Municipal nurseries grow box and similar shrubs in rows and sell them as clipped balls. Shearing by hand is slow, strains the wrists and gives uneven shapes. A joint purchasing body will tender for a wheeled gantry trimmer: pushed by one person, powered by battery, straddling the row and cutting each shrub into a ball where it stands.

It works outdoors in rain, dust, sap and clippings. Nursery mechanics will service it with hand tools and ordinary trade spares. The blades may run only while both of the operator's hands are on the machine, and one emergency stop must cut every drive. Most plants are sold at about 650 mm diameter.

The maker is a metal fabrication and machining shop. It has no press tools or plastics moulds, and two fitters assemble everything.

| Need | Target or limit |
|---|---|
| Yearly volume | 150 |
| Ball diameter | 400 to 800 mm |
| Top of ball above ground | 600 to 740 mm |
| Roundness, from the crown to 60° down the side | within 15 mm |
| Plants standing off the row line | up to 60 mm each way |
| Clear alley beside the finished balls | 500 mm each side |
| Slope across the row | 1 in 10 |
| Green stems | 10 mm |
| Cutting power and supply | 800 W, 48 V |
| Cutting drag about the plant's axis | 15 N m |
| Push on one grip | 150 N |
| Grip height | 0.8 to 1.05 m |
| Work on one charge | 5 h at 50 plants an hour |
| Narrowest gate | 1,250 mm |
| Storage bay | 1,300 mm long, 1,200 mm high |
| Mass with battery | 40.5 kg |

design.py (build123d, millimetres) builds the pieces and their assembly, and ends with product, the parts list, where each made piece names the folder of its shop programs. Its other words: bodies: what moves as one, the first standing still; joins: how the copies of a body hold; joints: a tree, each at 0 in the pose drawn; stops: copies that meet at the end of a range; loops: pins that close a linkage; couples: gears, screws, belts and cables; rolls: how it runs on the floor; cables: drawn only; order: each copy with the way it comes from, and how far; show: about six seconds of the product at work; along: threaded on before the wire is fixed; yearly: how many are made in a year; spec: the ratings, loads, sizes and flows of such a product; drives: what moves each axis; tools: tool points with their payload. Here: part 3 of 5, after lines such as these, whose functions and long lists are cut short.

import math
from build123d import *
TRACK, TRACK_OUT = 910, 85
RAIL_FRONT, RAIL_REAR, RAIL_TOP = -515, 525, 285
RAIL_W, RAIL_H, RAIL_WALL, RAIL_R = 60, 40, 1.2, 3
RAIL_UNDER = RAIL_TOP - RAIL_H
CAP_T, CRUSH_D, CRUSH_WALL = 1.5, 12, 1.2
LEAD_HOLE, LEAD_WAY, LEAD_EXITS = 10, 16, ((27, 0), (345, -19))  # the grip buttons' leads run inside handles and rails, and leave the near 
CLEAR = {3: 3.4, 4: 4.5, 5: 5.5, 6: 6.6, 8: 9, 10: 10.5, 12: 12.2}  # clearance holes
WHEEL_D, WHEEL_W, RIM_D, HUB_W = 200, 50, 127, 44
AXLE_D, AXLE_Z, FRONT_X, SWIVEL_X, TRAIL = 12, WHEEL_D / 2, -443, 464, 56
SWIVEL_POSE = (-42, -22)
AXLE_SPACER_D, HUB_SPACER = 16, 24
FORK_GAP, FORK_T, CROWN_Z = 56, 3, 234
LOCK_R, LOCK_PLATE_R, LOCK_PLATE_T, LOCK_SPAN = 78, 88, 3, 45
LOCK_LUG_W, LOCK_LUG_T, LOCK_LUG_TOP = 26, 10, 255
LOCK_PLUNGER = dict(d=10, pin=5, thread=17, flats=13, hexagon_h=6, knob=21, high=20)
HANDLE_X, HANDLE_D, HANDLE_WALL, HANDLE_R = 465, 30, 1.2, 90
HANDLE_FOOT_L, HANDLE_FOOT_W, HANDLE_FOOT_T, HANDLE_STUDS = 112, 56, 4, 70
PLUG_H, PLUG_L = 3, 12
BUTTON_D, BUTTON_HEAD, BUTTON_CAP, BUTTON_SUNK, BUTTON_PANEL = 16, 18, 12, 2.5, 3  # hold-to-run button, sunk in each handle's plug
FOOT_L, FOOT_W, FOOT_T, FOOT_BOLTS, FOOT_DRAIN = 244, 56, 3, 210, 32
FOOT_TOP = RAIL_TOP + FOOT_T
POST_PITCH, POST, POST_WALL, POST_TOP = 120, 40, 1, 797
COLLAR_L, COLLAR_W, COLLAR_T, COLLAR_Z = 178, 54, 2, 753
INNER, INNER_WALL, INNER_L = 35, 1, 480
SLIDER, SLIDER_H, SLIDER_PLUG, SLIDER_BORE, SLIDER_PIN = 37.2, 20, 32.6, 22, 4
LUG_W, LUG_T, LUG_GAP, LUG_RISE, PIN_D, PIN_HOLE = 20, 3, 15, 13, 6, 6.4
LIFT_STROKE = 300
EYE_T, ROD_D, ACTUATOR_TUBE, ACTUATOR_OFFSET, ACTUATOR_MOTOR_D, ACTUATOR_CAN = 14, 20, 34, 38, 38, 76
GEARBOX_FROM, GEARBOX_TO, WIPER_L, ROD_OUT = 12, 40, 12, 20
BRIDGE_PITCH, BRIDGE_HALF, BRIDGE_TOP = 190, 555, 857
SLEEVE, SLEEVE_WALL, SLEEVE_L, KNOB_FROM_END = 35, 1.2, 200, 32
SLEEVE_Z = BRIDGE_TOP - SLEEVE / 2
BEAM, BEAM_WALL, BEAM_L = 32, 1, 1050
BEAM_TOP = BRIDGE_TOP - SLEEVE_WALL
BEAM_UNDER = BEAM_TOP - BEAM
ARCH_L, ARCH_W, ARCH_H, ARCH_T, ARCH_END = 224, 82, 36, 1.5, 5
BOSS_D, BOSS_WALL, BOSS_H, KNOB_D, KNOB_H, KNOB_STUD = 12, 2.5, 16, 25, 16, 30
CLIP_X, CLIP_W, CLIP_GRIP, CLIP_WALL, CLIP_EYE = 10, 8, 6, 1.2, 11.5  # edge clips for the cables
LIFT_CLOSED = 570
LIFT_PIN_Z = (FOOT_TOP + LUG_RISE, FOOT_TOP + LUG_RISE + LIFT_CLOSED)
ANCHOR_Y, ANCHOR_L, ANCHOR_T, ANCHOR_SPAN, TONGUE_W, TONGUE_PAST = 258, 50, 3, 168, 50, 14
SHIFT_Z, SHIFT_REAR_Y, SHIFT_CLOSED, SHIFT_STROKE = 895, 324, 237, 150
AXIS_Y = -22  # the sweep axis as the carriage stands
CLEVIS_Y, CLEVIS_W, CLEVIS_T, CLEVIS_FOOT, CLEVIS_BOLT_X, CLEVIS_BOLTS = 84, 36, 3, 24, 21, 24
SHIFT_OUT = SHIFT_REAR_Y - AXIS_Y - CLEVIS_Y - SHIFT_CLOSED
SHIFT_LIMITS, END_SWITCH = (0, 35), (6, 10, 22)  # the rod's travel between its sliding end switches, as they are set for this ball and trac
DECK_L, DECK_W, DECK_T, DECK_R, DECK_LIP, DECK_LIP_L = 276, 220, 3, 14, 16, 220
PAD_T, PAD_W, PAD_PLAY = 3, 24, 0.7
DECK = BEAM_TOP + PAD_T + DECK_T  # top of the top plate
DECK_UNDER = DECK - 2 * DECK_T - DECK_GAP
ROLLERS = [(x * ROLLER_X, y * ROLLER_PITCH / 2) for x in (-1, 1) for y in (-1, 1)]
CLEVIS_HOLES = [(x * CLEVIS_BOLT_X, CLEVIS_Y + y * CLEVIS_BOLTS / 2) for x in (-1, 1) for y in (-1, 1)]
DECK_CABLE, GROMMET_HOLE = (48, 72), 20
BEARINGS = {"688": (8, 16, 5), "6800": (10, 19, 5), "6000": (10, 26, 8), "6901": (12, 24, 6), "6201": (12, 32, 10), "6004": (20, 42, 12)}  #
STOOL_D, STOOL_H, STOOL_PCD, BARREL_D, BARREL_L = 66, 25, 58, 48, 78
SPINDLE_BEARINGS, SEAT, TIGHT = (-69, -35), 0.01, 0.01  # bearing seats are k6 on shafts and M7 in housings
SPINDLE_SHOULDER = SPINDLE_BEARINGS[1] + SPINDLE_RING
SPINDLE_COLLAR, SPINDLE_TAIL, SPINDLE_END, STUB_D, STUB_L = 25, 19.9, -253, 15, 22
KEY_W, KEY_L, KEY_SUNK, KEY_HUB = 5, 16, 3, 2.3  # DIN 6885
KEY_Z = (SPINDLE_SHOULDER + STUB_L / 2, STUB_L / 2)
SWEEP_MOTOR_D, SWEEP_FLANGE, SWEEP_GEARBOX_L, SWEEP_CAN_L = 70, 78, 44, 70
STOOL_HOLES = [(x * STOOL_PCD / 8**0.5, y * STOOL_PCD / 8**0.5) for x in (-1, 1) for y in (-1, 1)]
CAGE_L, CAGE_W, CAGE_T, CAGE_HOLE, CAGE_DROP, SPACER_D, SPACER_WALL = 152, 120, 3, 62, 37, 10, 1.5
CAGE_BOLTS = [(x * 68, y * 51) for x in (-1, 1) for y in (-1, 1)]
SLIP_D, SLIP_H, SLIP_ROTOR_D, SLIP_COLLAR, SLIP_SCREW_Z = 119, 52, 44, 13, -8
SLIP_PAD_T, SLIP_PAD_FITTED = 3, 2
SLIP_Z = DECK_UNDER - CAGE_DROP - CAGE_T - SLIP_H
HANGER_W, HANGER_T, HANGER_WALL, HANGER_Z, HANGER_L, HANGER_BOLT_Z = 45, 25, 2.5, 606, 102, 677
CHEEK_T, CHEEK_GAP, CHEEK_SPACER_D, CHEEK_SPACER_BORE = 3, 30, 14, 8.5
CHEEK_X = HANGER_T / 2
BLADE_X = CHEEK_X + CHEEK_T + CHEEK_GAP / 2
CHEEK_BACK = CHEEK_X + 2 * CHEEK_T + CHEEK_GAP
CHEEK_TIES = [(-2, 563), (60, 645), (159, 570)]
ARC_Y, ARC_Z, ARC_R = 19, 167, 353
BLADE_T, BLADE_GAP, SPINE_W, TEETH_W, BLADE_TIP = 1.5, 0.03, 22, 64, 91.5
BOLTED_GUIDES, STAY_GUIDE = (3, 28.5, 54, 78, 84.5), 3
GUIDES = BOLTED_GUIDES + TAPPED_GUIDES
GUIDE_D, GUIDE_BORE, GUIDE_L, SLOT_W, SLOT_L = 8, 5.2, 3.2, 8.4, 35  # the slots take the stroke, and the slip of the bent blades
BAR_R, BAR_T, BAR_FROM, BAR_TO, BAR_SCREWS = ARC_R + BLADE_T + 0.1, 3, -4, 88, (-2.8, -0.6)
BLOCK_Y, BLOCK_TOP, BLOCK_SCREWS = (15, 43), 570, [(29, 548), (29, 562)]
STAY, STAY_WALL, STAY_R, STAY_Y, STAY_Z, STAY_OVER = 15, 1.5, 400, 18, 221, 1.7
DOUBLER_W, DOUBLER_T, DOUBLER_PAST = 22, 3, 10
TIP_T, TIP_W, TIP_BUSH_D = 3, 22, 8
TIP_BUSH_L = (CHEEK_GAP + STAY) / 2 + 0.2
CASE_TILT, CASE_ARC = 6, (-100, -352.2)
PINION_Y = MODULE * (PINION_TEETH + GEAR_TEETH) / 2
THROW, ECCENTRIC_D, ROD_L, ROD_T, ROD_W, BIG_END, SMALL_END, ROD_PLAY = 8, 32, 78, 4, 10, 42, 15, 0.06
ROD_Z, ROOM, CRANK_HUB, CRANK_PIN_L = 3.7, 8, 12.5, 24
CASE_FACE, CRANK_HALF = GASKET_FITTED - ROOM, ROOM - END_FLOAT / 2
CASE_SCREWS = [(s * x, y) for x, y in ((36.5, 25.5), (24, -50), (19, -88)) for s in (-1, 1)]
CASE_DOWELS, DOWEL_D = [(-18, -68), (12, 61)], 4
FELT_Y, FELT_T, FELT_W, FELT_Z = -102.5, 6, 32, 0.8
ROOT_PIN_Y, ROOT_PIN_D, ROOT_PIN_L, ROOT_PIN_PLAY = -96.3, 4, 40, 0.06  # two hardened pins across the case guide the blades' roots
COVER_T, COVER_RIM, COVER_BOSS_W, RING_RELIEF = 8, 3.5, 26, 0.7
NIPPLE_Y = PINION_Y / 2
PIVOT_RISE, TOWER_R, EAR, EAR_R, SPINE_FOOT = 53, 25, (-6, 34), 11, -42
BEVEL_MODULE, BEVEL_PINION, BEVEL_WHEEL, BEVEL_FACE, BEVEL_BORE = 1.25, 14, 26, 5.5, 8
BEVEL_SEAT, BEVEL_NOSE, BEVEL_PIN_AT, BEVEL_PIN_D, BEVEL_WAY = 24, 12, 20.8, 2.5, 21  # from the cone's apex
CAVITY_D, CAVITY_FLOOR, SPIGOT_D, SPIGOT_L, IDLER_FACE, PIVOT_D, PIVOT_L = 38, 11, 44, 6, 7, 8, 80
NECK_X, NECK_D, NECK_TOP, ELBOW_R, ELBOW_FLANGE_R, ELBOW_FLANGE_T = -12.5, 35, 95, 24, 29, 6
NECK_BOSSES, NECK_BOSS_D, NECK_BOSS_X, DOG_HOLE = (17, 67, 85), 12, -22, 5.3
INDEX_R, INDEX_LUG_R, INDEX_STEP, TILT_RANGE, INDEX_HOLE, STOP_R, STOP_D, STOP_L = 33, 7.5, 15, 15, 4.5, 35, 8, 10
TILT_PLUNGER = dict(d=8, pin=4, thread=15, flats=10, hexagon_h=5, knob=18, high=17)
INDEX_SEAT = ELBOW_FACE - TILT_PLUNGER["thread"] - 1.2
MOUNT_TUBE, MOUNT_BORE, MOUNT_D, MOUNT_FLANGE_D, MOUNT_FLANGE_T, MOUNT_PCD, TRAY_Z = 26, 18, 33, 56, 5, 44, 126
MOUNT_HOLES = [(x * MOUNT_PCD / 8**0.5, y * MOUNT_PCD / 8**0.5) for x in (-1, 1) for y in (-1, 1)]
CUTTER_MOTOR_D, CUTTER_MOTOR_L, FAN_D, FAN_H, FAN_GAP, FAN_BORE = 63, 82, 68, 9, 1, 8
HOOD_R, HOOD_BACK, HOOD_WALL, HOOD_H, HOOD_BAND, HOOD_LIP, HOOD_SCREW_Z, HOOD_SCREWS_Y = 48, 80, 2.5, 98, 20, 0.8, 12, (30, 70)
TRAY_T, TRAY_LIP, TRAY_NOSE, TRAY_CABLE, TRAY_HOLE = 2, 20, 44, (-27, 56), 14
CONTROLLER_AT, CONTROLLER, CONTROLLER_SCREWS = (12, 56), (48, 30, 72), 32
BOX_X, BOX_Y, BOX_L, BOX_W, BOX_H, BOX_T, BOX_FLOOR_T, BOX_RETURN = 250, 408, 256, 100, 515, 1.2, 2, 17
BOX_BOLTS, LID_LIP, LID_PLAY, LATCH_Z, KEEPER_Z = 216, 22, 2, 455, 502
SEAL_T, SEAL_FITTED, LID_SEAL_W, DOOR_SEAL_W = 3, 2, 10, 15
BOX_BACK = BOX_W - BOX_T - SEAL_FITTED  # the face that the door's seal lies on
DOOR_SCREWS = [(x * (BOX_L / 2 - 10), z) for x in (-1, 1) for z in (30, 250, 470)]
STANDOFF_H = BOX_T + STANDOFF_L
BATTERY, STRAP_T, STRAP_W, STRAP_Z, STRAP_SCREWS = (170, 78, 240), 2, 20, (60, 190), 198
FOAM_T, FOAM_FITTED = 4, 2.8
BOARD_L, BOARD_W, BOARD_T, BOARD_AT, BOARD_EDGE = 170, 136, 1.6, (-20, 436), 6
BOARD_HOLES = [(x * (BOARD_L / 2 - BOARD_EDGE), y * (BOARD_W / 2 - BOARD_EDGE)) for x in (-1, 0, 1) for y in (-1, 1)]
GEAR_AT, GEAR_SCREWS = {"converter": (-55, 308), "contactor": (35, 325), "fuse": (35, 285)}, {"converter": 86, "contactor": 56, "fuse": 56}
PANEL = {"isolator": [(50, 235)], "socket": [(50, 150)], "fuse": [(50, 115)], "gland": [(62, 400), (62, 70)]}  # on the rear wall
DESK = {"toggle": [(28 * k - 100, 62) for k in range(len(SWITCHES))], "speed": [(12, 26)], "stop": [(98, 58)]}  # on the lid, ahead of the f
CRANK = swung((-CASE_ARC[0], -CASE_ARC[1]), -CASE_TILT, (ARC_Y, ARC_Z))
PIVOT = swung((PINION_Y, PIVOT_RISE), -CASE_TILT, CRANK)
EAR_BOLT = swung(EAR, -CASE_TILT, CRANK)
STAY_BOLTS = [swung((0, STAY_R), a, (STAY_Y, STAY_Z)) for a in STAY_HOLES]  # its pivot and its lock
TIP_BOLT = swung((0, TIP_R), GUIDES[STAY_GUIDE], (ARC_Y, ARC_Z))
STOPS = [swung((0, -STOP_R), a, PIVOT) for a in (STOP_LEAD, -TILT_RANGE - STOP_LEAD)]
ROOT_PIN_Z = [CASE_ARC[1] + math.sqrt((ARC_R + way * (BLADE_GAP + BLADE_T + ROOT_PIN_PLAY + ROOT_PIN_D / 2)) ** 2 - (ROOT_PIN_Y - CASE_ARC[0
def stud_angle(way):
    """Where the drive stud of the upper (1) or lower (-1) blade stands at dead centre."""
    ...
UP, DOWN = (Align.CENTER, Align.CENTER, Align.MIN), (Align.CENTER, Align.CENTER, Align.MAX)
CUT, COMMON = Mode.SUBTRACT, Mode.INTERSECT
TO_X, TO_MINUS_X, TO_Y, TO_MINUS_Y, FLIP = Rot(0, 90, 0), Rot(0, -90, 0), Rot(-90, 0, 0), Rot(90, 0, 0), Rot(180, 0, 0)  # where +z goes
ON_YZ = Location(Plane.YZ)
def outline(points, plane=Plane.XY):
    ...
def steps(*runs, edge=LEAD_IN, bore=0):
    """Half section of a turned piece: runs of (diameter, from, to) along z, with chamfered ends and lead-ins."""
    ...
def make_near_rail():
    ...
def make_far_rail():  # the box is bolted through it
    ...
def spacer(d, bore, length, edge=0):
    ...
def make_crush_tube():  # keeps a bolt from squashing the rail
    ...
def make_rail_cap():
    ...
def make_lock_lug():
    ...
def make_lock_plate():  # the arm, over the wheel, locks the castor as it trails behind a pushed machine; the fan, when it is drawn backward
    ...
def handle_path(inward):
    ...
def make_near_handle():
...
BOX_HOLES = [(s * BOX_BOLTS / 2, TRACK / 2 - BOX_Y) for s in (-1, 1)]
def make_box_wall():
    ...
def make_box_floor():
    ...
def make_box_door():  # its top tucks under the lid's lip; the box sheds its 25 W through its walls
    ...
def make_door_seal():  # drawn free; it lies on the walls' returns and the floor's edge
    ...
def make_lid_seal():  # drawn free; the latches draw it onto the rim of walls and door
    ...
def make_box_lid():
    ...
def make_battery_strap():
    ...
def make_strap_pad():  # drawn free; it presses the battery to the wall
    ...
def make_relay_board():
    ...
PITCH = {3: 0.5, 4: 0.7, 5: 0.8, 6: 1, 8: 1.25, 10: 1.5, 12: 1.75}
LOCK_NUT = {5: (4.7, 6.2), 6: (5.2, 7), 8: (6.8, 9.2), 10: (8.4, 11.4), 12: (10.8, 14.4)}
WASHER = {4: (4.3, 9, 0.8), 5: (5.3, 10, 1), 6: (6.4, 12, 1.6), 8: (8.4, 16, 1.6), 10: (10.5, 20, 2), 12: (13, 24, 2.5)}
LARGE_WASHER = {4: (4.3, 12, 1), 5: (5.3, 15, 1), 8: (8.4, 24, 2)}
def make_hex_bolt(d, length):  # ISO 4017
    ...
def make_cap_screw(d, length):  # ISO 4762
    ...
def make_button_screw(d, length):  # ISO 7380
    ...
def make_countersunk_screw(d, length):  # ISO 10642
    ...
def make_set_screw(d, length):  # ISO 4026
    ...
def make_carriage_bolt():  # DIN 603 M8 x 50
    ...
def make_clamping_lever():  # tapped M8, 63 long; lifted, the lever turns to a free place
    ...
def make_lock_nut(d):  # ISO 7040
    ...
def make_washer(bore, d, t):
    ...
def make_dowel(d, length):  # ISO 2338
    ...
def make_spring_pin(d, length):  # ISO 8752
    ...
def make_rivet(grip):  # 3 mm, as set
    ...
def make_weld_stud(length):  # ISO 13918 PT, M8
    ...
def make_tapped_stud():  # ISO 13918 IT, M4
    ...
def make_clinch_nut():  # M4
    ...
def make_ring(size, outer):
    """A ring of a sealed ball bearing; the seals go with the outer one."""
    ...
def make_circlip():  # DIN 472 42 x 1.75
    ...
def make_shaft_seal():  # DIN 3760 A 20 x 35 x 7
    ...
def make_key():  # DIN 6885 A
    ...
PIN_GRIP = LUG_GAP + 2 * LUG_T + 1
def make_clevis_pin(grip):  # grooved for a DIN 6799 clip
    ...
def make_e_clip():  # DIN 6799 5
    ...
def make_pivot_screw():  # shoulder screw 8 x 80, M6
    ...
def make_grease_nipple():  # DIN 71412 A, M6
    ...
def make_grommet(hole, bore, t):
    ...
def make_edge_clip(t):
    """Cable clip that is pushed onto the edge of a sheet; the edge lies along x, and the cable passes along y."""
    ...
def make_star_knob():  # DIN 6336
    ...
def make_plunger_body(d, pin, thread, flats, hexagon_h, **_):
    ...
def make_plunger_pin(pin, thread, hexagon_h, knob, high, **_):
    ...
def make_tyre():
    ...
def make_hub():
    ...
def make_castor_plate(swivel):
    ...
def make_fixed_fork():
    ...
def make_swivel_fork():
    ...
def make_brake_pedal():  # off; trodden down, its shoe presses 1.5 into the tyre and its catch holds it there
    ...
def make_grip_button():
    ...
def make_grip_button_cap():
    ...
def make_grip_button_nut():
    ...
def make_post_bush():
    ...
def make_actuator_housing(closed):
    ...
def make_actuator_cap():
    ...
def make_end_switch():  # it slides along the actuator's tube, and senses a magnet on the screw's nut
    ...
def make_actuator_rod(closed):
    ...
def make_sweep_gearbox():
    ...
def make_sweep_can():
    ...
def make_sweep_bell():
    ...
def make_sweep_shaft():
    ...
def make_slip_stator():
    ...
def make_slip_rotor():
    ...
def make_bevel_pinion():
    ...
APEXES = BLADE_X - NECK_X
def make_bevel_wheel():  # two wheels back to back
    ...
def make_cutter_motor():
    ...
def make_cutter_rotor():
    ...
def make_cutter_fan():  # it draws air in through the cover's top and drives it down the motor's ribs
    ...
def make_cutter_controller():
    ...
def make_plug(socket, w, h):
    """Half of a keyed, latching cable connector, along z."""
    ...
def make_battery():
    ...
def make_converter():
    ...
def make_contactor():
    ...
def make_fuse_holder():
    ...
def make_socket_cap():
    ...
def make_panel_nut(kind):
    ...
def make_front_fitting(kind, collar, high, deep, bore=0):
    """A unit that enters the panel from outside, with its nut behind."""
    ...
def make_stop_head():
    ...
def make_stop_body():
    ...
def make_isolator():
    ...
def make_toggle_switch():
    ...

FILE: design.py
def make_potentiometer():
    with BuildPart() as pot:
        revolve(steps((16.5, -BOX_T - 8.5, -BOX_T), (7, -BOX_T, 5.5), (6, 5.5, 18.5), edge=0), Axis.Z)
        with Locations((11, 0, -BOX_T - 3)), GridLocations(0, 5, 1, 3):
            Box(12, 2, 0.6)
        with Locations((2.5, 0, 13.5)):
            Box(2, 6, 5, align=UP, mode=CUT)
    return pot.part


def make_speed_knob():
    with BuildPart() as knob:
        revolve(steps((20, 0, 16), edge=1), Axis.Z)
        with PolarLocations(10.3, 12):
            Cylinder(1, 16, align=UP, mode=CUT)
        revolve(steps((6.1, 0, 5), (5.94, 5, 7), (6.1, 7, 12.5), edge=0), Axis.Z, mode=CUT)  # a band grips the 6 mm D shaft
        with Locations((2.55, 0, 8)):
            Box(2, 6, 4.5, align=UP)
    return knob.part


LATCH_REACH = KEEPER_Z - LATCH_Z


def make_latch():
    """Toggle latch, shut: base, lever and wire bail."""
    with BuildPart() as latch:
        with BuildSketch():
            with Locations((3, 0)):
                RectangleRounded(44, 14, 3)
            with Locations(*LATCH_RIVETS):
                Circle(1.55, mode=CUT)
        extrude(amount=1)
        extrude(outline([(-1, 1), (25, 1), (25, 9), (18, 11), (-1, 6)], Plane.XZ), 6, both=True)
        with BuildSketch(Plane.XY.offset(7)), Locations(((LATCH_REACH + 15) / 2, 0)):
            RectangleRounded(LATCH_REACH - 5, 15, 3)
            RectangleRounded(LATCH_REACH - 9, 11, 1, mode=CUT)
        extrude(amount=2)
    return latch.part


def make_keeper():
    with BuildPart() as keeper:
        with BuildSketch():
            RectangleRounded(10, 26, 3)
            with Locations(*KEEPER_RIVETS):
                Circle(1.55, mode=CUT)
        extrude(amount=1)
        Box(6, 8, 7, align=UP)
    return keeper.part


# Places
def up(z):
    return Pos(0, 0, z)


def pair(x, y=0, z=0):
    return [Pos(-x, y, z), Pos(x, y, z)]


def within(frames, places):
    return [frame * place for frame in frames for place in places]


def beyond(places, z, turn=Pos()):
    return [place * up(z) * turn for place in places]


def spots(frame, points, z=0):
    return [frame * Pos(*point, z) for point in points]


def through_head(x, *points):
    """Places (y, z) in a plane of the head, looking along x."""
    return [HEAD * Pos(x, *point) * TO_X for point in points]


def aimed(at, toward):
    return Location(Plane(at, z_dir=Vector(toward) - Vector(at)))


SIDES = [Pos(0, -TRACK / 2, 0), Pos(0, TRACK / 2, 0)]
COLUMNS = [SIDES[0], SIDES[1] * Rot(0, 0, 180)]
SWIVELS = [side * Pos(SWIVEL_X, 0, 0) * Rot(0, 0, pose) for side, pose in zip(SIDES, SWIVEL_POSE)]
FRONT_FORKS, REAR_FORKS = within(SIDES, [Pos(FRONT_X, 0, AXLE_Z)]), within(SWIVELS, [Pos(-TRAIL, 0, AXLE_Z)])
AXLES = within(FRONT_FORKS + REAR_FORKS, [TO_Y])
WHEEL_RINGS = within(AXLES, [up(-HUB_W / 2), up(HUB_W / 2 - BEARINGS["6201"][2])])
LOCKS = within(SIDES, [Pos(SWIVEL_X + LOCK_R, 0, LOCK_LUG_TOP)])
HANDLES = within(SIDES, [Pos(HANDLE_X, 0, RAIL_TOP + HANDLE_FOOT_T)])
HANDLE_NUTS = within(HANDLES, pair(HANDLE_STUDS / 2))
HANDLE_ENDS = [handle * Location(Plane(handle_path(s) @ 1, z_dir=handle_path(s) % 1)) for handle, s in zip(HANDLES, (1, -1))]
GRIP_BUTTONS = beyond(HANDLE_ENDS, PLUG_H - BUTTON_SUNK)
RAIL_GROMMETS = [side * Pos(*at, RAIL_TOP - RAIL_WALL) for side, lead_exit in zip(SIDES, LEAD_EXITS) for at in ((HANDLE_X, 0), lead_exit)]
COLUMN_BOLTS = within(SIDES, pair(FOOT_BOLTS / 2))
POSTS = within(SIDES, pair(POST_PITCH / 2))
LUGS = [Pos(-LUG_GAP / 2 - LUG_T, 0, 0) * ON_YZ, Pos(LUG_GAP / 2, 0, 0) * ON_YZ]
LIFTS = beyond(COLUMNS, LIFT_PIN_Z[0])
SHIFT = Pos(0, SHIFT_REAR_Y, SHIFT_Z) * TO_MINUS_Y * Rot(0, 0, 180)
CARRIAGE, HEAD = Pos(0, AXIS_Y, DECK), Pos(0, AXIS_Y, 0)
PINS = [Pos(LUG_GAP / 2 + LUG_T, y, z) * TO_X for y, z in [*[(s * TRACK / 2, z) for z in LIFT_PIN_Z for s in (-1, 1)], (SHIFT_REAR_Y, SHIFT_Z)]]
EYE = HEAD * Pos(0, CLEVIS_Y, SHIFT_Z) * TO_X
KNOBS = within(COLUMNS, pair(BRIDGE_PITCH / 2, SLEEVE_L / 2 - KNOB_FROM_END)) + pair(BRIDGE_PITCH / 2, ANCHOR_Y)
ARCH_CLIPS = [side * Pos(CLIP_X, s * (ARCH_W - ARCH_T) / 2, BRIDGE_TOP + ARCH_H) for side, s in ((SIDES[0], 1), (SIDES[1], -1), (SIDES[1], 1))]
COLLAR_CLIP = SIDES[1] * Pos(POST_PITCH / 4, COLLAR_W / 2, COLLAR_Z + COLLAR_T / 2) * TO_Y
HALVES = [Rot(0, 0, 180), Pos()]
SPINDLE_RINGS = [CARRIAGE * up(z) for z in SPINDLE_BEARINGS]
GEARMOTOR = CARRIAGE * up(STOOL_H)
ARC, ELBOW = HEAD * Pos(BLADE_X, ARC_Y, ARC_Z), HEAD * Pos(NECK_X, *PIVOT)
CASE = HEAD * Pos(BLADE_X, *CRANK) * Rot(-CASE_TILT, 0, 0)
PINION, IDLER = CASE * Pos(0, PINION_Y, 0) * Rot(0, 0, 90), CASE * Pos(0, PINION_Y, PIVOT_RISE) * TO_MINUS_X
INPUT = ELBOW * Rot(0, 0, (180 + CASE_TILT * BEVEL_WHEEL) / BEVEL_PINION)
CRANK_RINGS = [CASE * up(ROOM), CASE * up(-ROOM - BEARINGS["6800"][2])]
SMALL_RINGS = [PINION * up(-ROOM - BEARINGS["688"][2]), IDLER * up(IDLER_FACE), IDLER * up(APEXES - IDLER_FACE - BEARINGS["688"][2])]
INPUT_RINGS = [ELBOW * up(BEVEL_SEAT), ELBOW * up(BEVEL_SEAT + BEARINGS["6000"][2])]
RODS = [CASE * Pos(0, -THROW, ROD_Z), CASE * Pos(0, THROW, -ROD_Z - ROD_T)]
STUDS = [ARC * Rot(stud_angle(way), 0, 0) * up(ARC_R + way * BLADE_GAP) * turn for way, turn in ((1, Pos()), (-1, FLIP))]
BLADE_BOLTS = [ARC * Rot(a, 0, 0) * up(BAR_R) for a in GUIDES]
BAR_BOLTS = [ARC * Rot(a, 0, 0) * up(BAR_R + 0.17) * FLIP for a in BAR_SCREWS]
BRACKET = BLADE_BOLTS[STAY_GUIDE]
SHOES = beyond(BLADE_BOLTS, -GUIDE_L, FLIP)
NUTTED = len(BOLTED_GUIDES)
PLAIN_SHOES, TAPPED_SHOES = SHOES[:STAY_GUIDE] + SHOES[STAY_GUIDE + 1 : NUTTED], SHOES[NUTTED:]
TIP = HEAD * Pos(BLADE_X + CHEEK_GAP / 2, *TIP_BOLT) * TO_MINUS_X
HANGER_POINTS = [(0, z) for z in HANGER_BOLTS]
STAY_LOCK = beyond(through_head(CHEEK_X, STAY_BOLTS[1]), 0, FLIP) + through_head(CHEEK_BACK, STAY_BOLTS[1])
TILT_LOCK = ELBOW * Pos(INDEX_SEAT, 0, -INDEX_R) * TO_MINUS_X
NECK_PLACES = [ELBOW * Pos(NECK_BOSS_X, 0, z) * TO_MINUS_X for z in NECK_BOSSES]
TRAY = ELBOW * up(TRAY_Z)
HOOD_WASHERS = [TRAY * place * up(HOOD_R + HOOD_LIP - reach) for place, reach in zip(HOOD_SCREWS, (TRAY_NOSE, *[TRAY_HALF] * 4))]
BOX = Pos(BOX_X, BOX_Y, RAIL_TOP)
BOX_CLAMPS = beyond(spots(BOX, BOX_HOLES), -RAIL_H, FLIP) + spots(BOX, BOX_HOLES, BOX_FLOOR_T)
GEAR = {kind: BOX * on_wall(*place) * up(STANDOFF_H) for kind, place in GEAR_AT.items()}
BOARD = BOX * on_wall(*BOARD_AT) * up(STANDOFF_H)
FITTINGS = {kind: [BOX * on_panel(*place) for place in places] for kind, places in PANEL.items()}
FITTINGS |= {kind: [BOX * on_lid(*place) for place in places] for kind, places in DESK.items()}
TOGGLES, SELECTORS = FITTINGS["toggle"][:-2], FITTINGS["toggle"][-2:]
DOOR, LID = BOX * Pos(0, BOX_W, 0) * TO_MINUS_Y, BOX * Pos(0, BOX_W / 2, BOX_H)

LATCHES, KEEPERS = ([BOX * on_end(s, z, proud) for s in (-1, 1)] for z, proud in ((LATCH_Z, 0), (KEEPER_Z, LID_PLAY + BOX_T)))
DOOR_BOLTS = [BOX * Pos(0, BOX_W, 0) * on_wall(*place) for place in DOOR_SCREWS]
LIFT_PLUG, HEAD_PLUG = Pos(-30, -500, 747) * Rot(0, 32, 0), HEAD * Pos(-52, 142, 635) * Rot(76, 0, 0) * Rot(0, 0, 90)
LEAD_PLUGS = [CARRIAGE * aimed((12, 56, 28), (40, 56, 28)), aimed((25, 306, 965), (29, 324, 944)), BOX * aimed((-150, 112, 43), (0, 108, 55))]  # sweep, centring, far lift

if __name__ == "__main__":
    rings = {size: [make_ring(size, outer) for outer in (False, True)] for size in BEARINGS}
    nut = {d: make_lock_nut(d) for d in LOCK_NUT}
    washer = {d: make_washer(*WASHER[d]) for d in WASHER}
    large_washer = {d: make_washer(*LARGE_WASHER[d]) for d in LARGE_WASHER}
    bevel_pinion, short_screw, clinch_nut = make_bevel_pinion(), make_cap_screw(4, 8), make_clinch_nut()

    def at_all(places, piece):
        return [place * piece for place in places]

    assembly = Compound(children=[
        SIDES[0] * up(RAIL_TOP - RAIL_H / 2) * make_near_rail(),  # Near rail-1
        SIDES[1] * up(RAIL_TOP - RAIL_H / 2) * make_far_rail(),  # Far rail-1
        *at_all(within(SIDES, [Pos(x, 0, RAIL_TOP - RAIL_H / 2) * TO_X for x in (RAIL_FRONT, RAIL_REAR - CAP_T)]), make_rail_cap()),  # Rail cap
        *at_all(beyond(COLUMN_BOLTS, RAIL_UNDER) + spots(BOX, BOX_HOLES, -RAIL_H) + beyond(HANDLE_NUTS, -HANDLE_FOOT_T - RAIL_H), make_crush_tube()),  # Crush tube
        *at_all(RAIL_GROMMETS, make_grommet(LEAD_HOLE, 6, RAIL_WALL)),  # Rail grommet
        *at_all(beyond(LOCKS, -LOCK_LUG_T), make_lock_lug()),  # Lock lug
        *at_all(LOCKS, make_plunger_body(**LOCK_PLUNGER)),  # Swivel lock body
        *at_all(beyond(LOCKS, LOCK_PLUNGER["pin"]), make_plunger_pin(**LOCK_PLUNGER)),  # Swivel lock pin
        *at_all(within(SIDES, [Pos(FRONT_X, 0, RAIL_UNDER)]), make_castor_plate(False)),  # Fixed castor plate
        *at_all(FRONT_FORKS, make_fixed_fork()),  # Fixed fork
        *at_all(within(SIDES, [Pos(SWIVEL_X, 0, RAIL_UNDER)]), make_castor_plate(True)),  # Swivel castor plate
        *at_all(REAR_FORKS, make_swivel_fork()),  # Swivel fork
        *at_all(REAR_FORKS, make_brake_pedal()),  # Brake pedal
        *at_all(beyond(SWIVELS, CROWN_Z), make_lock_plate()),  # Lock plate
        *at_all(AXLES, make_tyre()),  # Tyre
        *at_all(AXLES, make_hub()),  # Hub
        *at_all(WHEEL_RINGS, rings["6201"][0]),  # Wheel bearing inner
        *at_all(WHEEL_RINGS, rings["6201"][1]),  # Wheel bearing outer
        *at_all(beyond(AXLES, -HUB_SPACER / 2), spacer(AXLE_SPACER_D, CLEAR[12], HUB_SPACER)),  # Hub spacer
        *at_all(within(AXLES, [up(-FORK_GAP / 2), up(HUB_W / 2)]), spacer(AXLE_SPACER_D, CLEAR[12], (FORK_GAP - HUB_W) / 2)),  # Fork spacer
        *at_all(beyond(AXLES, FORK_GAP / 2 + FORK_T), make_hex_bolt(AXLE_D, 80)),  # Axle bolt
        *at_all(beyond(AXLES, -FORK_GAP / 2 - FORK_T, FLIP), nut[AXLE_D]),  # Axle nut
        HANDLES[0] * make_near_handle(),  # Near handle-1
        HANDLES[1] * make_far_handle(),  # Far handle-1
        *at_all(beyond(HANDLES, -HANDLE_FOOT_T), make_handle_foot()),  # Handle foot
        *at_all(HANDLE_ENDS, make_handle_plug()),  # Handle plug
        *at_all(GRIP_BUTTONS, make_grip_button()),  # Grip button
        *at_all(GRIP_BUTTONS, make_grip_button_cap()),  # Grip button cap
        *at_all(beyond(GRIP_BUTTONS, -BUTTON_PANEL, FLIP), make_grip_button_nut()),  # Grip button nut
        *at_all(beyond(HANDLE_NUTS, -HANDLE_FOOT_T - RAIL_H), make_weld_stud(60)),  # Handle stud
        *at_all(HANDLE_NUTS, washer[8]),  # Stud washer
        *at_all(beyond(HANDLE_NUTS, WASHER[8][2]), nut[8]),  # Stud nut
        *at_all(beyond(SIDES, RAIL_TOP), make_column_foot()),  # Column foot
        *at_all(beyond(POSTS, FOOT_TOP), make_outer_post()),  # Outer post
        *at_all(beyond(SIDES, COLLAR_Z), make_collar()),  # Collar
        *at_all(within(beyond(SIDES, LIFT_PIN_Z[0]), LUGS), make_foot_lug()),  # Foot lug
        *at_all(within(beyond(SIDES, LIFT_PIN_Z[1]), LUGS), make_arch_lug()),  # Arch lug
        *at_all(beyond(COLUMN_BOLTS, RAIL_UNDER - WASHER[8][2], FLIP), make_hex_bolt(8, 70)),  # Column bolt
        *at_all(beyond(COLUMN_BOLTS, RAIL_UNDER - WASHER[8][2]) + beyond(COLUMN_BOLTS, FOOT_TOP), washer[8]),  # Column washer
        *at_all(beyond(COLUMN_BOLTS, FOOT_TOP + WASHER[8][2]), nut[8]),  # Column nut
        *at_all(beyond(POSTS, POST_TOP), make_post_bush()),  # Post bush
        *at_all(LIFTS, make_actuator_housing(LIFT_CLOSED)),  # Lift actuator
        *at_all(beyond(LIFTS, LIFT_CLOSED - ROD_OUT - WIPER_L), make_actuator_cap()),  # Lift actuator cap
        *at_all(LIFTS, make_actuator_rod(LIFT_CLOSED)),  # Lift actuator rod
        *at_all(PINS, make_clevis_pin(PIN_GRIP)),  # Clevis pin
        *at_all(beyond(PINS, -PIN_GRIP - 0.725), make_e_clip()),  # Pin clip
        *at_all(beyond(POSTS, BRIDGE_TOP - INNER_L), make_inner_post()),  # Inner post
        *at_all(beyond(POSTS, BRIDGE_TOP - INNER_L), make_post_slider()),  # Post slider
        *at_all(beyond(POSTS, BRIDGE_TOP - INNER_L + SLIDER_H / 2, TO_X), make_spring_pin(SLIDER_PIN, INNER)),  # Slider pin
        *at_all(within(COLUMNS, pair(BRIDGE_PITCH / 2, 0, SLEEVE_Z)), make_end_sleeve()),  # End sleeve
        *at_all(beyond(SIDES, BRIDGE_TOP), make_arch()),  # Arch
        *at_all(beyond(KNOBS, BRIDGE_TOP), make_knob_boss()),  # Knob boss
        *at_all(beyond(KNOBS, BRIDGE_TOP + BOSS_H), make_star_knob()),  # Star knob
        *at_all(beyond(KNOBS, BEAM_TOP - BEAM_WALL), make_rail_nut()),  # Rail nut
        *at_all(ARCH_CLIPS, make_edge_clip(ARCH_T)),  # Arch clip
        COLLAR_CLIP * make_edge_clip(COLLAR_T),  # Collar clip-1
        *at_all(pair(BRIDGE_PITCH / 2, 0, BEAM_UNDER + BEAM / 2), make_bridge_rail()),  # Bridge rail
        *at_all(pair(BRIDGE_PITCH / 2, ANCHOR_Y, SLEEVE_Z), make_anchor_sleeve()),  # Anchor sleeve
        Pos(0, ANCHOR_Y, SLEEVE_Z) * make_anchor_tube(),  # Anchor tube-1
        Pos(0, ANCHOR_Y, BRIDGE_TOP) * make_anchor_plate(),  # Anchor plate-1
        *at_all(within([Pos(0, SHIFT_REAR_Y, SHIFT_Z)], LUGS), make_anchor_lug()),  # Anchor lug
        SHIFT * make_actuator_housing(SHIFT_CLOSED),  # Centring actuator-1
        SHIFT * up(SHIFT_CLOSED - ROD_OUT - WIPER_L) * make_actuator_cap(),  # Centring actuator cap-1
        SHIFT * up(SHIFT_OUT) * make_actuator_rod(SHIFT_CLOSED),  # Centring actuator rod-1
        *at_all([SHIFT * Pos(-ACTUATOR_TUBE / 2, 0, GEARBOX_TO + END_SWITCH[2] / 2 + 1 + out) for out in SHIFT_LIMITS], make_end_switch()),  # End switch
        CARRIAGE * up(-DECK_T) * make_top_plate(),  # Top plate-1
        HEAD * up(DECK_UNDER + DECK_T) * FLIP * make_bottom_plate(),  # Bottom plate-1
        *at_all(within([CARRIAGE * Pos(0, CLEVIS_Y, 0)], HALVES), make_clevis_angle()),  # Clevis angle
        EYE * up(EYE_T / 2 + CLEVIS_T) * make_hex_bolt(PIN_D, 30),  # Eye bolt-1
        EYE * FLIP * up(EYE_T / 2 + CLEVIS_T) * nut[PIN_D],  # Eye nut-1
        *at_all(spots(CARRIAGE, CLEVIS_HOLES, CLEVIS_T), make_cap_screw(5, 16)),  # Clevis screw
        *at_all(beyond(spots(CARRIAGE, CLEVIS_HOLES), -DECK_T, FLIP), nut[5]),  # Clevis nut
        *at_all([HEAD * half * Pos(BRIDGE_PITCH / 2, 0, z) for z in (BEAM_TOP, DECK_UNDER + DECK_T) for half in HALVES], make_slide_pad()),  # Slide pad
        *at_all(spots(HEAD, ROLLERS, DECK_UNDER + DECK_T), make_roller_sleeve()),  # Roller sleeve
        *at_all(spots(HEAD, ROLLERS, BEAM_UNDER - PAD_PLAY / 2), make_roller()),  # Roller
        *at_all(beyond(spots(HEAD, ROLLERS), DECK_UNDER, FLIP), make_hex_bolt(10, 60)),  # Roller bolt
        *at_all(spots(CARRIAGE, ROLLERS), washer[10]),  # Roller washer
        *at_all(spots(CARRIAGE, ROLLERS, WASHER[10][2]), nut[10]),  # Roller nut
        *at_all([HEAD * Pos(*DECK_CABLE, z) for z in (DECK - DECK_T, DECK_UNDER)], make_grommet(GROMMET_HOLE, 15, DECK_T)),  # Plate grommet
        CARRIAGE * make_spindle_housing(),  # Spindle housing-1
        *at_all(SPINDLE_RINGS, rings["6004"][0]),  # Spindle bearing inner
        *at_all(SPINDLE_RINGS, rings["6004"][1]),  # Spindle bearing outer
        CARRIAGE * up(SPINDLE_SHOULDER) * make_circlip(),  # Circlip-1
        CARRIAGE * up(-BARREL_L) * make_shaft_seal(),  # Spindle seal-1
        CARRIAGE * make_spindle(),  # Spindle-1
        *at_all([CARRIAGE * Pos(STUB_D / 2 - KEY_SUNK, 0, z) * TO_X for z in KEY_Z], make_key()),  # Key
        CARRIAGE * up(SPINDLE_SHOULDER) * make_coupling(),  # Coupling-1
        GEARMOTOR * make_sweep_gearbox(),  # Sweep gearbox-1
        GEARMOTOR * up(SWEEP_GEARBOX_L) * make_sweep_can(),  # Sweep motor-1
        GEARMOTOR * up(SWEEP_GEARBOX_L + SWEEP_CAN_L) * make_sweep_bell(),  # Sweep motor bell-1
        GEARMOTOR * make_sweep_shaft(),  # Sweep shaft-1
        *at_all(beyond(spots(CARRIAGE, STOOL_HOLES), -DECK_T, FLIP), make_cap_screw(4, 35)),  # Gearmotor screw
        *at_all([HEAD * up(z) for z in (SLIP_Z + SLIP_H, SLIP_Z - CAGE_T)], make_cage_plate()),  # Cage plate
        *at_all(spots(HEAD, CAGE_BOLTS, DECK_UNDER - CAGE_DROP), make_upper_spacer()),  # Upper spacer
        *at_all(spots(HEAD, CAGE_BOLTS, SLIP_Z), make_lower_spacer()),  # Lower spacer
        *at_all(beyond(spots(HEAD, CAGE_BOLTS), SLIP_Z - CAGE_T, FLIP), make_hex_bolt(6, 110)),  # Cage bolt
        *at_all(spots(HEAD, CAGE_BOLTS, DECK_UNDER + DECK_T), nut[6]),  # Cage nut
        HEAD * up(SLIP_Z) * make_slip_stator(),  # Slip ring-1
        HEAD * up(SLIP_Z + SLIP_H - SLIP_PAD_T) * make_slip_ring_pad(),  # Slip ring pad-1
        HEAD * up(SLIP_Z) * make_slip_rotor(),  # Slip ring rotor-1
        *at_all([HEAD * up(SLIP_Z + SLIP_SCREW_Z) * half * TO_Y * up(SPINDLE_TAIL / 2 + 12) for half in HALVES], make_set_screw(5, 12)),  # Slip ring screw
        HEAD * up(HANGER_Z) * make_hanger(),  # Hanger-1
        HEAD * Pos(CHEEK_X, *PIVOT) * ON_YZ * make_front_cheek(),  # Front cheek-1
        HEAD * Pos(CHEEK_BACK - CHEEK_T, *PIVOT) * ON_YZ * make_rear_cheek(),  # Rear cheek-1
        *at_all(through_head(CHEEK_X + CHEEK_T, HANGER_POINTS[0], *CHEEK_TIES), make_cheek_spacer()),  # Cheek spacer
        *at_all(beyond(through_head(CHEEK_BACK - CHEEK_T, *STAY_BOLTS), 0, FLIP) + through_head(CHEEK_X + CHEEK_T, *STAY_BOLTS), make_stay_bush()),  # Stay bush
        *at_all(beyond(through_head(-CHEEK_X, *HANGER_POINTS), -WASHER[8][2], FLIP), make_hex_bolt(8, 75)),  # Hanger bolt
        *at_all(beyond(through_head(-CHEEK_X, *HANGER_POINTS), 0, FLIP), washer[8]),  # Hanger washer
        *at_all(through_head(CHEEK_BACK, *HANGER_POINTS), nut[8]),  # Hanger nut
        STAY_LOCK[0] * washer[12],  # Neck washer-1
        STAY_LOCK[1] * large_washer[8],  # Stay washer-1
        STAY_LOCK[0] * up(WASHER[12][2]) * make_carriage_bolt(),  # Stay bolt-1
        STAY_LOCK[1] * up(LARGE_WASHER[8][2]) * Rot(0, 0, 75) * make_clamping_lever(),  # Stay lever-1
        *at_all(through_head(CHEEK_BACK, EAR_BOLT), make_hex_bolt(8, 50)),  # Ear bolt
        *at_all(beyond(through_head(CHEEK_X, EAR_BOLT), 0, FLIP), large_washer[8]),  # Ear washer
        *at_all(beyond(through_head(CHEEK_X, EAR_BOLT), -LARGE_WASHER[8][2], FLIP), nut[8]),  # Ear nut
        *at_all(beyond(through_head(CHEEK_X, *CHEEK_TIES), 0, FLIP), make_hex_bolt(6, 45)),  # Tie bolt
        *at_all(through_head(CHEEK_BACK, *CHEEK_TIES, PIVOT), nut[6]),  # Tie nut
        *at_all(through_head(CHEEK_X - STOP_L, *STOPS), spacer(STOP_D, 4, STOP_L)),  # Stop post
        *at_all(through_head(CHEEK_X + CHEEK_T - 0.22, *STOPS), make_countersunk_screw(4, 10)),  # Stop screw
        HEAD * Pos(BLADE_X, STAY_Y, STAY_Z) * make_stay(),  # Stay-1
        *at_all([HEAD * Pos(BLADE_X + x, *STAY_BOLTS[0]) * ON_YZ for x in (-STAY / 2 - DOUBLER_T, STAY / 2)], make_stay_doubler()),  # Stay doubler
        BRACKET * up(BAR_T) * make_tip_bracket(),  # Tip bracket-1
        TIP * make_tip_bush(),  # Tip bush-1
        TIP * up(TIP_BUSH_L) * large_washer[5],  # Tip washer-1
        TIP * up(TIP_BUSH_L + LARGE_WASHER[5][2]) * make_hex_bolt(5, 35),  # Tip bolt-1
        TIP * up(-TIP_T) * FLIP * nut[5],  # Tip nut-1
        ARC * make_bar_block(),  # Bar block-1
        *at_all(through_head(CHEEK_BACK, *BLOCK_SCREWS), make_cap_screw(6, 20)),  # Block screw
        ARC * make_backing_bar(),  # Backing bar-1
        *at_all(BAR_BOLTS, make_countersunk_screw(4, 12)),  # Bar screw
        ARC * make_upper_blade(),  # Upper blade-1
        ARC * make_lower_blade(),  # Lower blade-1
        *at_all(STUDS, make_drive_stud()),  # Drive stud
        *at_all(beyond(BLADE_BOLTS, -GUIDE_L), make_blade_bush()),  # Blade bush
        *at_all(SHOES, make_blade_washer()),  # Blade washer
        *at_all(beyond(PLAIN_SHOES, BLADE_T), make_button_screw(5, 16)),  # Blade screw
        *at_all(beyond(TAPPED_SHOES, BLADE_T), make_button_screw(5, 8)),  # Guide screw
        SHOES[STAY_GUIDE] * up(BLADE_T) * make_button_screw(5, 20),  # Bracket screw-1
        *at_all([place * up(BAR_T + TIP_T * (place is BRACKET)) for place in BLADE_BOLTS[:NUTTED]], nut[5]),  # Blade nut
        CASE * make_gear_case(),  # Gear case-1
        CASE * up(-ROOM) * make_case_gasket(),  # Case gasket-1
        CASE * up(-ROOM) * make_case_cover(),  # Case cover-1
        *at_all(beyond(spots(CASE, CASE_SCREWS), -ROOM - COVER_RIM, FLIP), make_cap_screw(4, 12)),  # Case screw
        *at_all(spots(CASE, CASE_DOWELS, CASE_FACE - 4), make_dowel(DOWEL_D, 10)),  # Case dowel
        *at_all([CASE * Pos(-ROOT_PIN_L / 2, ROOT_PIN_Y, z) * TO_X for z in ROOT_PIN_Z], make_dowel(ROOT_PIN_D, ROOT_PIN_L)),  # Root pin
        *at_all([CASE * Pos(0, FELT_Y, FELT_Z) * Rot(90 * way, 0, 0) * up(-FELT_T / 2) for way in (1, -1)], make_felt_seal()),  # Felt seal
        CASE * Rot(0, 0, 90) * make_crank_gear(),  # Crank gear-1
        CASE * up(-CRANK_PIN_L / 2) * make_dowel(BEARINGS["6800"][0], CRANK_PIN_L),  # Crank pin-1
        *at_all(CRANK_RINGS, rings["6800"][0]),  # Crank bearing inner
        *at_all(CRANK_RINGS, rings["6800"][1]),  # Crank bearing outer
        *at_all(RODS, make_connecting_rod()),  # Connecting rod
        PINION * make_pinion_shaft(),  # Pinion shaft-1
        PINION * up(PINION_BEARING) * rings["6901"][0],  # Pinion bearing inner-1
        PINION * up(PINION_BEARING) * rings["6901"][1],  # Pinion bearing outer-1
        *at_all(SMALL_RINGS, rings["688"][0]),  # Small bearing inner
        *at_all(SMALL_RINGS, rings["688"][1]),  # Small bearing outer
        *at_all([PINION * up(PIVOT_RISE) * FLIP, INPUT], bevel_pinion),  # Bevel pinion
        *at_all([PINION * up(PIVOT_RISE - BEVEL_PIN_AT) * TO_X, INPUT * up(BEVEL_PIN_AT) * TO_X], make_spring_pin(BEVEL_PIN_D, 12)),  # Spring pin
        IDLER * make_bevel_wheel(),  # Bevel wheel-1
        *at_all([IDLER * up(-CAVITY_FLOOR), IDLER * up(APEXES + CAVITY_FLOOR) * FLIP], make_idler_spacer()),  # Idler spacer
        *at_all(beyond(through_head(CHEEK_BACK - CHEEK_T - PIVOT_L, PIVOT), 0, FLIP), make_pivot_screw()),  # Pivot screw
        ELBOW * make_elbow(),  # Elbow-1
        TILT_LOCK * make_plunger_body(**TILT_PLUNGER),  # Tilt lock body-1
        TILT_LOCK * make_plunger_pin(**TILT_PLUNGER),  # Tilt lock pin-1
        *at_all([NECK_PLACES[0], CASE * Pos(0, NIPPLE_Y, -ROOM - COVER_T) * FLIP], make_grease_nipple()),  # Grease nipple
        *at_all([NECK_PLACES[1], NECK_PLACES[2] * up(12 + NECK_BOSS_X + (MOUNT_TUBE - 0.04) / 2)], make_cap_screw(5, 12)),  # Neck screw
        INPUT * make_input_shaft(),  # Input shaft-1
        *at_all(INPUT_RINGS, rings["6000"][0]),  # Input bearing inner
        *at_all(INPUT_RINGS, rings["6000"][1]),  # Input bearing outer
        ELBOW * make_motor_mount(),  # Motor mount-1
        TRAY * make_motor_tray(),  # Motor tray-1
        TRAY * Pos(*TRAY_CABLE, 0) * make_grommet(TRAY_HOLE, 10, TRAY_T),  # Tray grommet-1
        TRAY * up(TRAY_T) * make_cutter_motor(),  # Cutter motor-1
        INPUT * up(TRAY_Z + TRAY_T) * make_cutter_rotor(),  # Cutter rotor-1
        INPUT * up(TRAY_Z + TRAY_T + CUTTER_MOTOR_L + FAN_GAP) * make_cutter_fan(),  # Cutter fan-1
        *at_all(beyond(spots(TRAY, MOUNT_HOLES), -MOUNT_FLANGE_T, FLIP), make_cap_screw(4, 14)),  # Motor screw
        TRAY * Pos(*CONTROLLER_AT, TRAY_T) * make_cutter_controller(),  # Cutter controller-1
        *at_all(beyond(spots(TRAY, CONTROLLER_HOLES), 0, FLIP), short_screw),  # Controller screw
        TRAY * make_motor_cover(),  # Motor cover-1
        *at_all(HOOD_WASHERS, large_washer[4]),  # Cover washer
        *at_all(beyond(HOOD_WASHERS, LARGE_WASHER[4][2]), make_button_screw(4, 10)),  # Cover screw
        *at_all(within([TRAY], beyond(HOOD_SCREWS, -TRAY_T, FLIP)), clinch_nut),  # Tray nut
        BOX * make_box_floor(),  # Box floor-1
        *at_all(BOX_CLAMPS, large_washer[8]),  # Box washer
        *at_all(beyond(BOX_CLAMPS[:2], LARGE_WASHER[8][2]), make_hex_bolt(8, 60)),  # Box bolt
        *at_all(beyond(BOX_CLAMPS[2:], LARGE_WASHER[8][2]), nut[8]),  # Box nut
        BOX * make_box_wall(),  # Box wall-1
        DOOR * make_box_door(),  # Box door-1
        DOOR * up(BOX_T) * make_door_seal(),  # Door seal-1
        *at_all(DOOR_BOLTS, make_button_screw(4, 8)),  # Door screw
        *at_all(beyond(DOOR_BOLTS, BOX_BACK - BOX_T - BOX_W, FLIP), clinch_nut),  # Clinch nut
        LID * make_box_lid(),  # Box lid-1
        LID * up(-SEAL_T) * make_lid_seal(),  # Lid seal-1
        *at_all(LATCHES, make_latch()),  # Latch

        *at_all(KEEPERS, make_keeper()),  # Keeper
        *at_all(beyond(within(LATCHES, LATCH_RIVETS) + within(KEEPERS, KEEPER_RIVETS), 1), make_rivet(BOX_T + 1)),  # Rivet
        *at_all([BOX * on_wall(*place) * up(BOX_T) for place in GEAR_STANDOFFS + BOARD_STANDOFFS], make_tapped_stud()),  # Wall standoff
        BOX * Pos(0, BOX_T, BOX_FLOOR_T) * make_battery(),  # Battery-1
        *at_all([BOX * on_wall(0, z) for z in STRAP_Z], make_battery_strap()),  # Battery strap
        *at_all([BOX * on_wall(0, z) * up(BOX_T + BATTERY[1] + FOAM_FITTED - FOAM_T) for z in STRAP_Z], make_strap_pad()),  # Strap pad
        GEAR["converter"] * make_converter(),  # Converter-1
        GEAR["contactor"] * make_contactor(),  # Contactor-1
        GEAR["fuse"] * make_fuse_holder(),  # Fuse holder-1
        *at_all([BOX * on_wall(*place) * up(STANDOFF_H + STRAP_T) for place in GEAR_STANDOFFS], short_screw),  # Wall screw
        BOARD * make_relay_board(),  # Relay board-1
        *at_all(spots(BOARD, BOARD_HOLES, BOARD_T), short_screw),  # Board screw
        *at_all(FITTINGS["stop"], make_stop_body()),  # Stop button
        *at_all(FITTINGS["stop"], make_stop_head()),  # Stop button head
        *at_all(beyond(FITTINGS["stop"], -BOX_T, FLIP), make_panel_nut("stop")),  # Stop button nut
        *at_all(TOGGLES, make_toggle_switch()),  # Toggle switch
        *at_all(TOGGLES, make_panel_nut("toggle")),  # Toggle switch nut
        *at_all(SELECTORS, make_toggle_switch()),  # Selector switch
        *at_all(SELECTORS, make_panel_nut("toggle")),  # Selector switch nut
        *at_all(FITTINGS["speed"], make_potentiometer()),  # Potentiometer
        *at_all(FITTINGS["speed"], make_panel_nut("speed")),  # Potentiometer nut
        *at_all(beyond(FITTINGS["speed"], 6), make_speed_knob()),  # Speed knob
        *at_all(FITTINGS["isolator"], make_isolator()),  # Isolator
        *at_all(beyond(FITTINGS["isolator"], -BOX_T, FLIP), make_panel_nut("isolator")),  # Isolator nut
        *at_all(FITTINGS["socket"], make_front_fitting("socket", 19, 5, 16)),  # Charging socket
        *at_all(beyond(FITTINGS["socket"], -BOX_T, FLIP), make_panel_nut("socket")),  # Charging socket nut
        *at_all(beyond(FITTINGS["socket"], 0.5), make_socket_cap()),  # Socket cap
        *at_all(FITTINGS["fuse"], make_front_fitting("fuse", 15, 10, 30)),  # Charging fuse
        *at_all(beyond(FITTINGS["fuse"], -BOX_T, FLIP), make_panel_nut("fuse")),  # Charging fuse nut
        *at_all(FITTINGS["gland"], make_front_fitting("gland", 25, 22, 11, 13)),  # Cable gland
        *at_all(beyond(FITTINGS["gland"], -BOX_T, FLIP), make_panel_nut("gland")),  # Cable gland nut
        *at_all([LIFT_PLUG, HEAD_PLUG], make_plug(True, 22, 14)),  # Cable socket
        *at_all([LIFT_PLUG, HEAD_PLUG], make_plug(False, 22, 14)),  # Cable plug
        *at_all(LEAD_PLUGS, make_plug(True, 12, 8)),  # Lead socket
        *at_all(LEAD_PLUGS, make_plug(False, 12, 8)),  # Lead plug
    ])


# Product
def nth(k, count, *names):
    """The k-th set of so many copies of each piece."""
    return [f"{name}-{(k - 1) * count + n + 1}" for name in names for n in range(count)]


def first(count, *names):
    return nth(1, count, *names)


def one(*names):
    return nth(1, 1, *names)


def some(name, *numbers):
    return [f"{name}-{n}" for n in numbers]


def point(place):
    return [round(v, 4) for v in place.position]


def way(place):
    return [round(v, 6) for v in Plane(place).z_dir]


def made(name, material, finish, folder=None, **more):
    return {name: {"folder": folder or name.lower().replace(" ", "_"), "material": material, "finish": finish, **more}}


def standard(size, *names, **more):
    return {name: {"bought": size, **more} for name in names}


def unit(sold_as, material, *parts):
    """Parts (name, finish, grams, more words) of something that is bought."""
    return {name: {"bought": sold_as, "material": material, "finish": finish, "grams": grams, **dict(*more)} for name, finish, grams, *more in parts}


def thread(d, start, end, male=False, pitch=None):
    return {"male": male, "d": d, "pitch": pitch or PITCH[d], "from": list(start), "to": list(end)}


def tapped(d, points, low, high):
    return {"threads": [thread(d, (*p, low), (*p, high)) for p in points]}


def screwed(d, low, high, pitch=None, male=True):
    return {"threads": [thread(d, (0, 0, high), (0, 0, low), male, pitch)]}


def bored(d, place, depth, pitch=None):
    return thread(d, point(place), point(place * up(-depth)), False, pitch)


STEEL, STAINLESS, SHEET_ALU, BAR_ALU, CAST_ALU = "mild steel S235", "stainless steel 304", "aluminium 5052-H32", "aluminium 6061-T6", "aluminium A356"
GEAR_STEEL, ACETAL = "case-hardening steel 16MnCr5", "acetal (POM)"
ORANGE, LIME, BRIGHT, ZINC, BLACK, WHITE = "#f9733c paint", "#b9e36a paint", "stainless steel", "zinc steel", "black plastic", "white plastic"
LIFT_UNIT = f"electric linear actuator 24 V, 750 N, 12 mm/s, stroke {LIFT_STROKE}, closed {LIFT_CLOSED}, with end switches"
SHIFT_UNIT = f"electric linear actuator 24 V, 750 N, 12 mm/s, stroke {SHIFT_STROKE}, closed {SHIFT_CLOSED}, with sliding end switches"

PIECES = {}
for name in ("Near rail", "Far rail", "Rail cap", "Crush tube", "Lock plate", "Column foot", "Outer post", "Collar", "Foot lug", "Arch lug", "End sleeve", "Arch", "Anchor sleeve", "Anchor tube", "Anchor plate", "Anchor lug"):
    PIECES |= made(name, STEEL, ORANGE)
for name in ("Near handle", "Far handle", "Handle foot"):
    PIECES |= made(name, "structural steel S355", LIME)
for name in ("Box floor", "Box wall", "Box door", "Box lid"):
    PIECES |= made(name, SHEET_ALU, ORANGE)
for name in ("Bridge rail", "Inner post", "Clevis angle", "Roller", "Stay", "Stay doubler", "Tip bracket", "Tip bush", "Upper spacer", "Lower spacer"):
    PIECES |= made(name, STAINLESS, BRIGHT)
for name in ("Top plate", "Bottom plate", "Cage plate", "Front cheek", "Rear cheek", "Battery strap"):
    PIECES |= made(name, SHEET_ALU, "aluminium")
for name in ("Hanger", "Cheek spacer", "Case cover", "Motor mount"):
    PIECES |= made(name, BAR_ALU, "aluminium")
for name in ("Crank gear", "Pinion shaft", "Input shaft", "Connecting rod"):
    PIECES |= made(name, GEAR_STEEL, "steel")
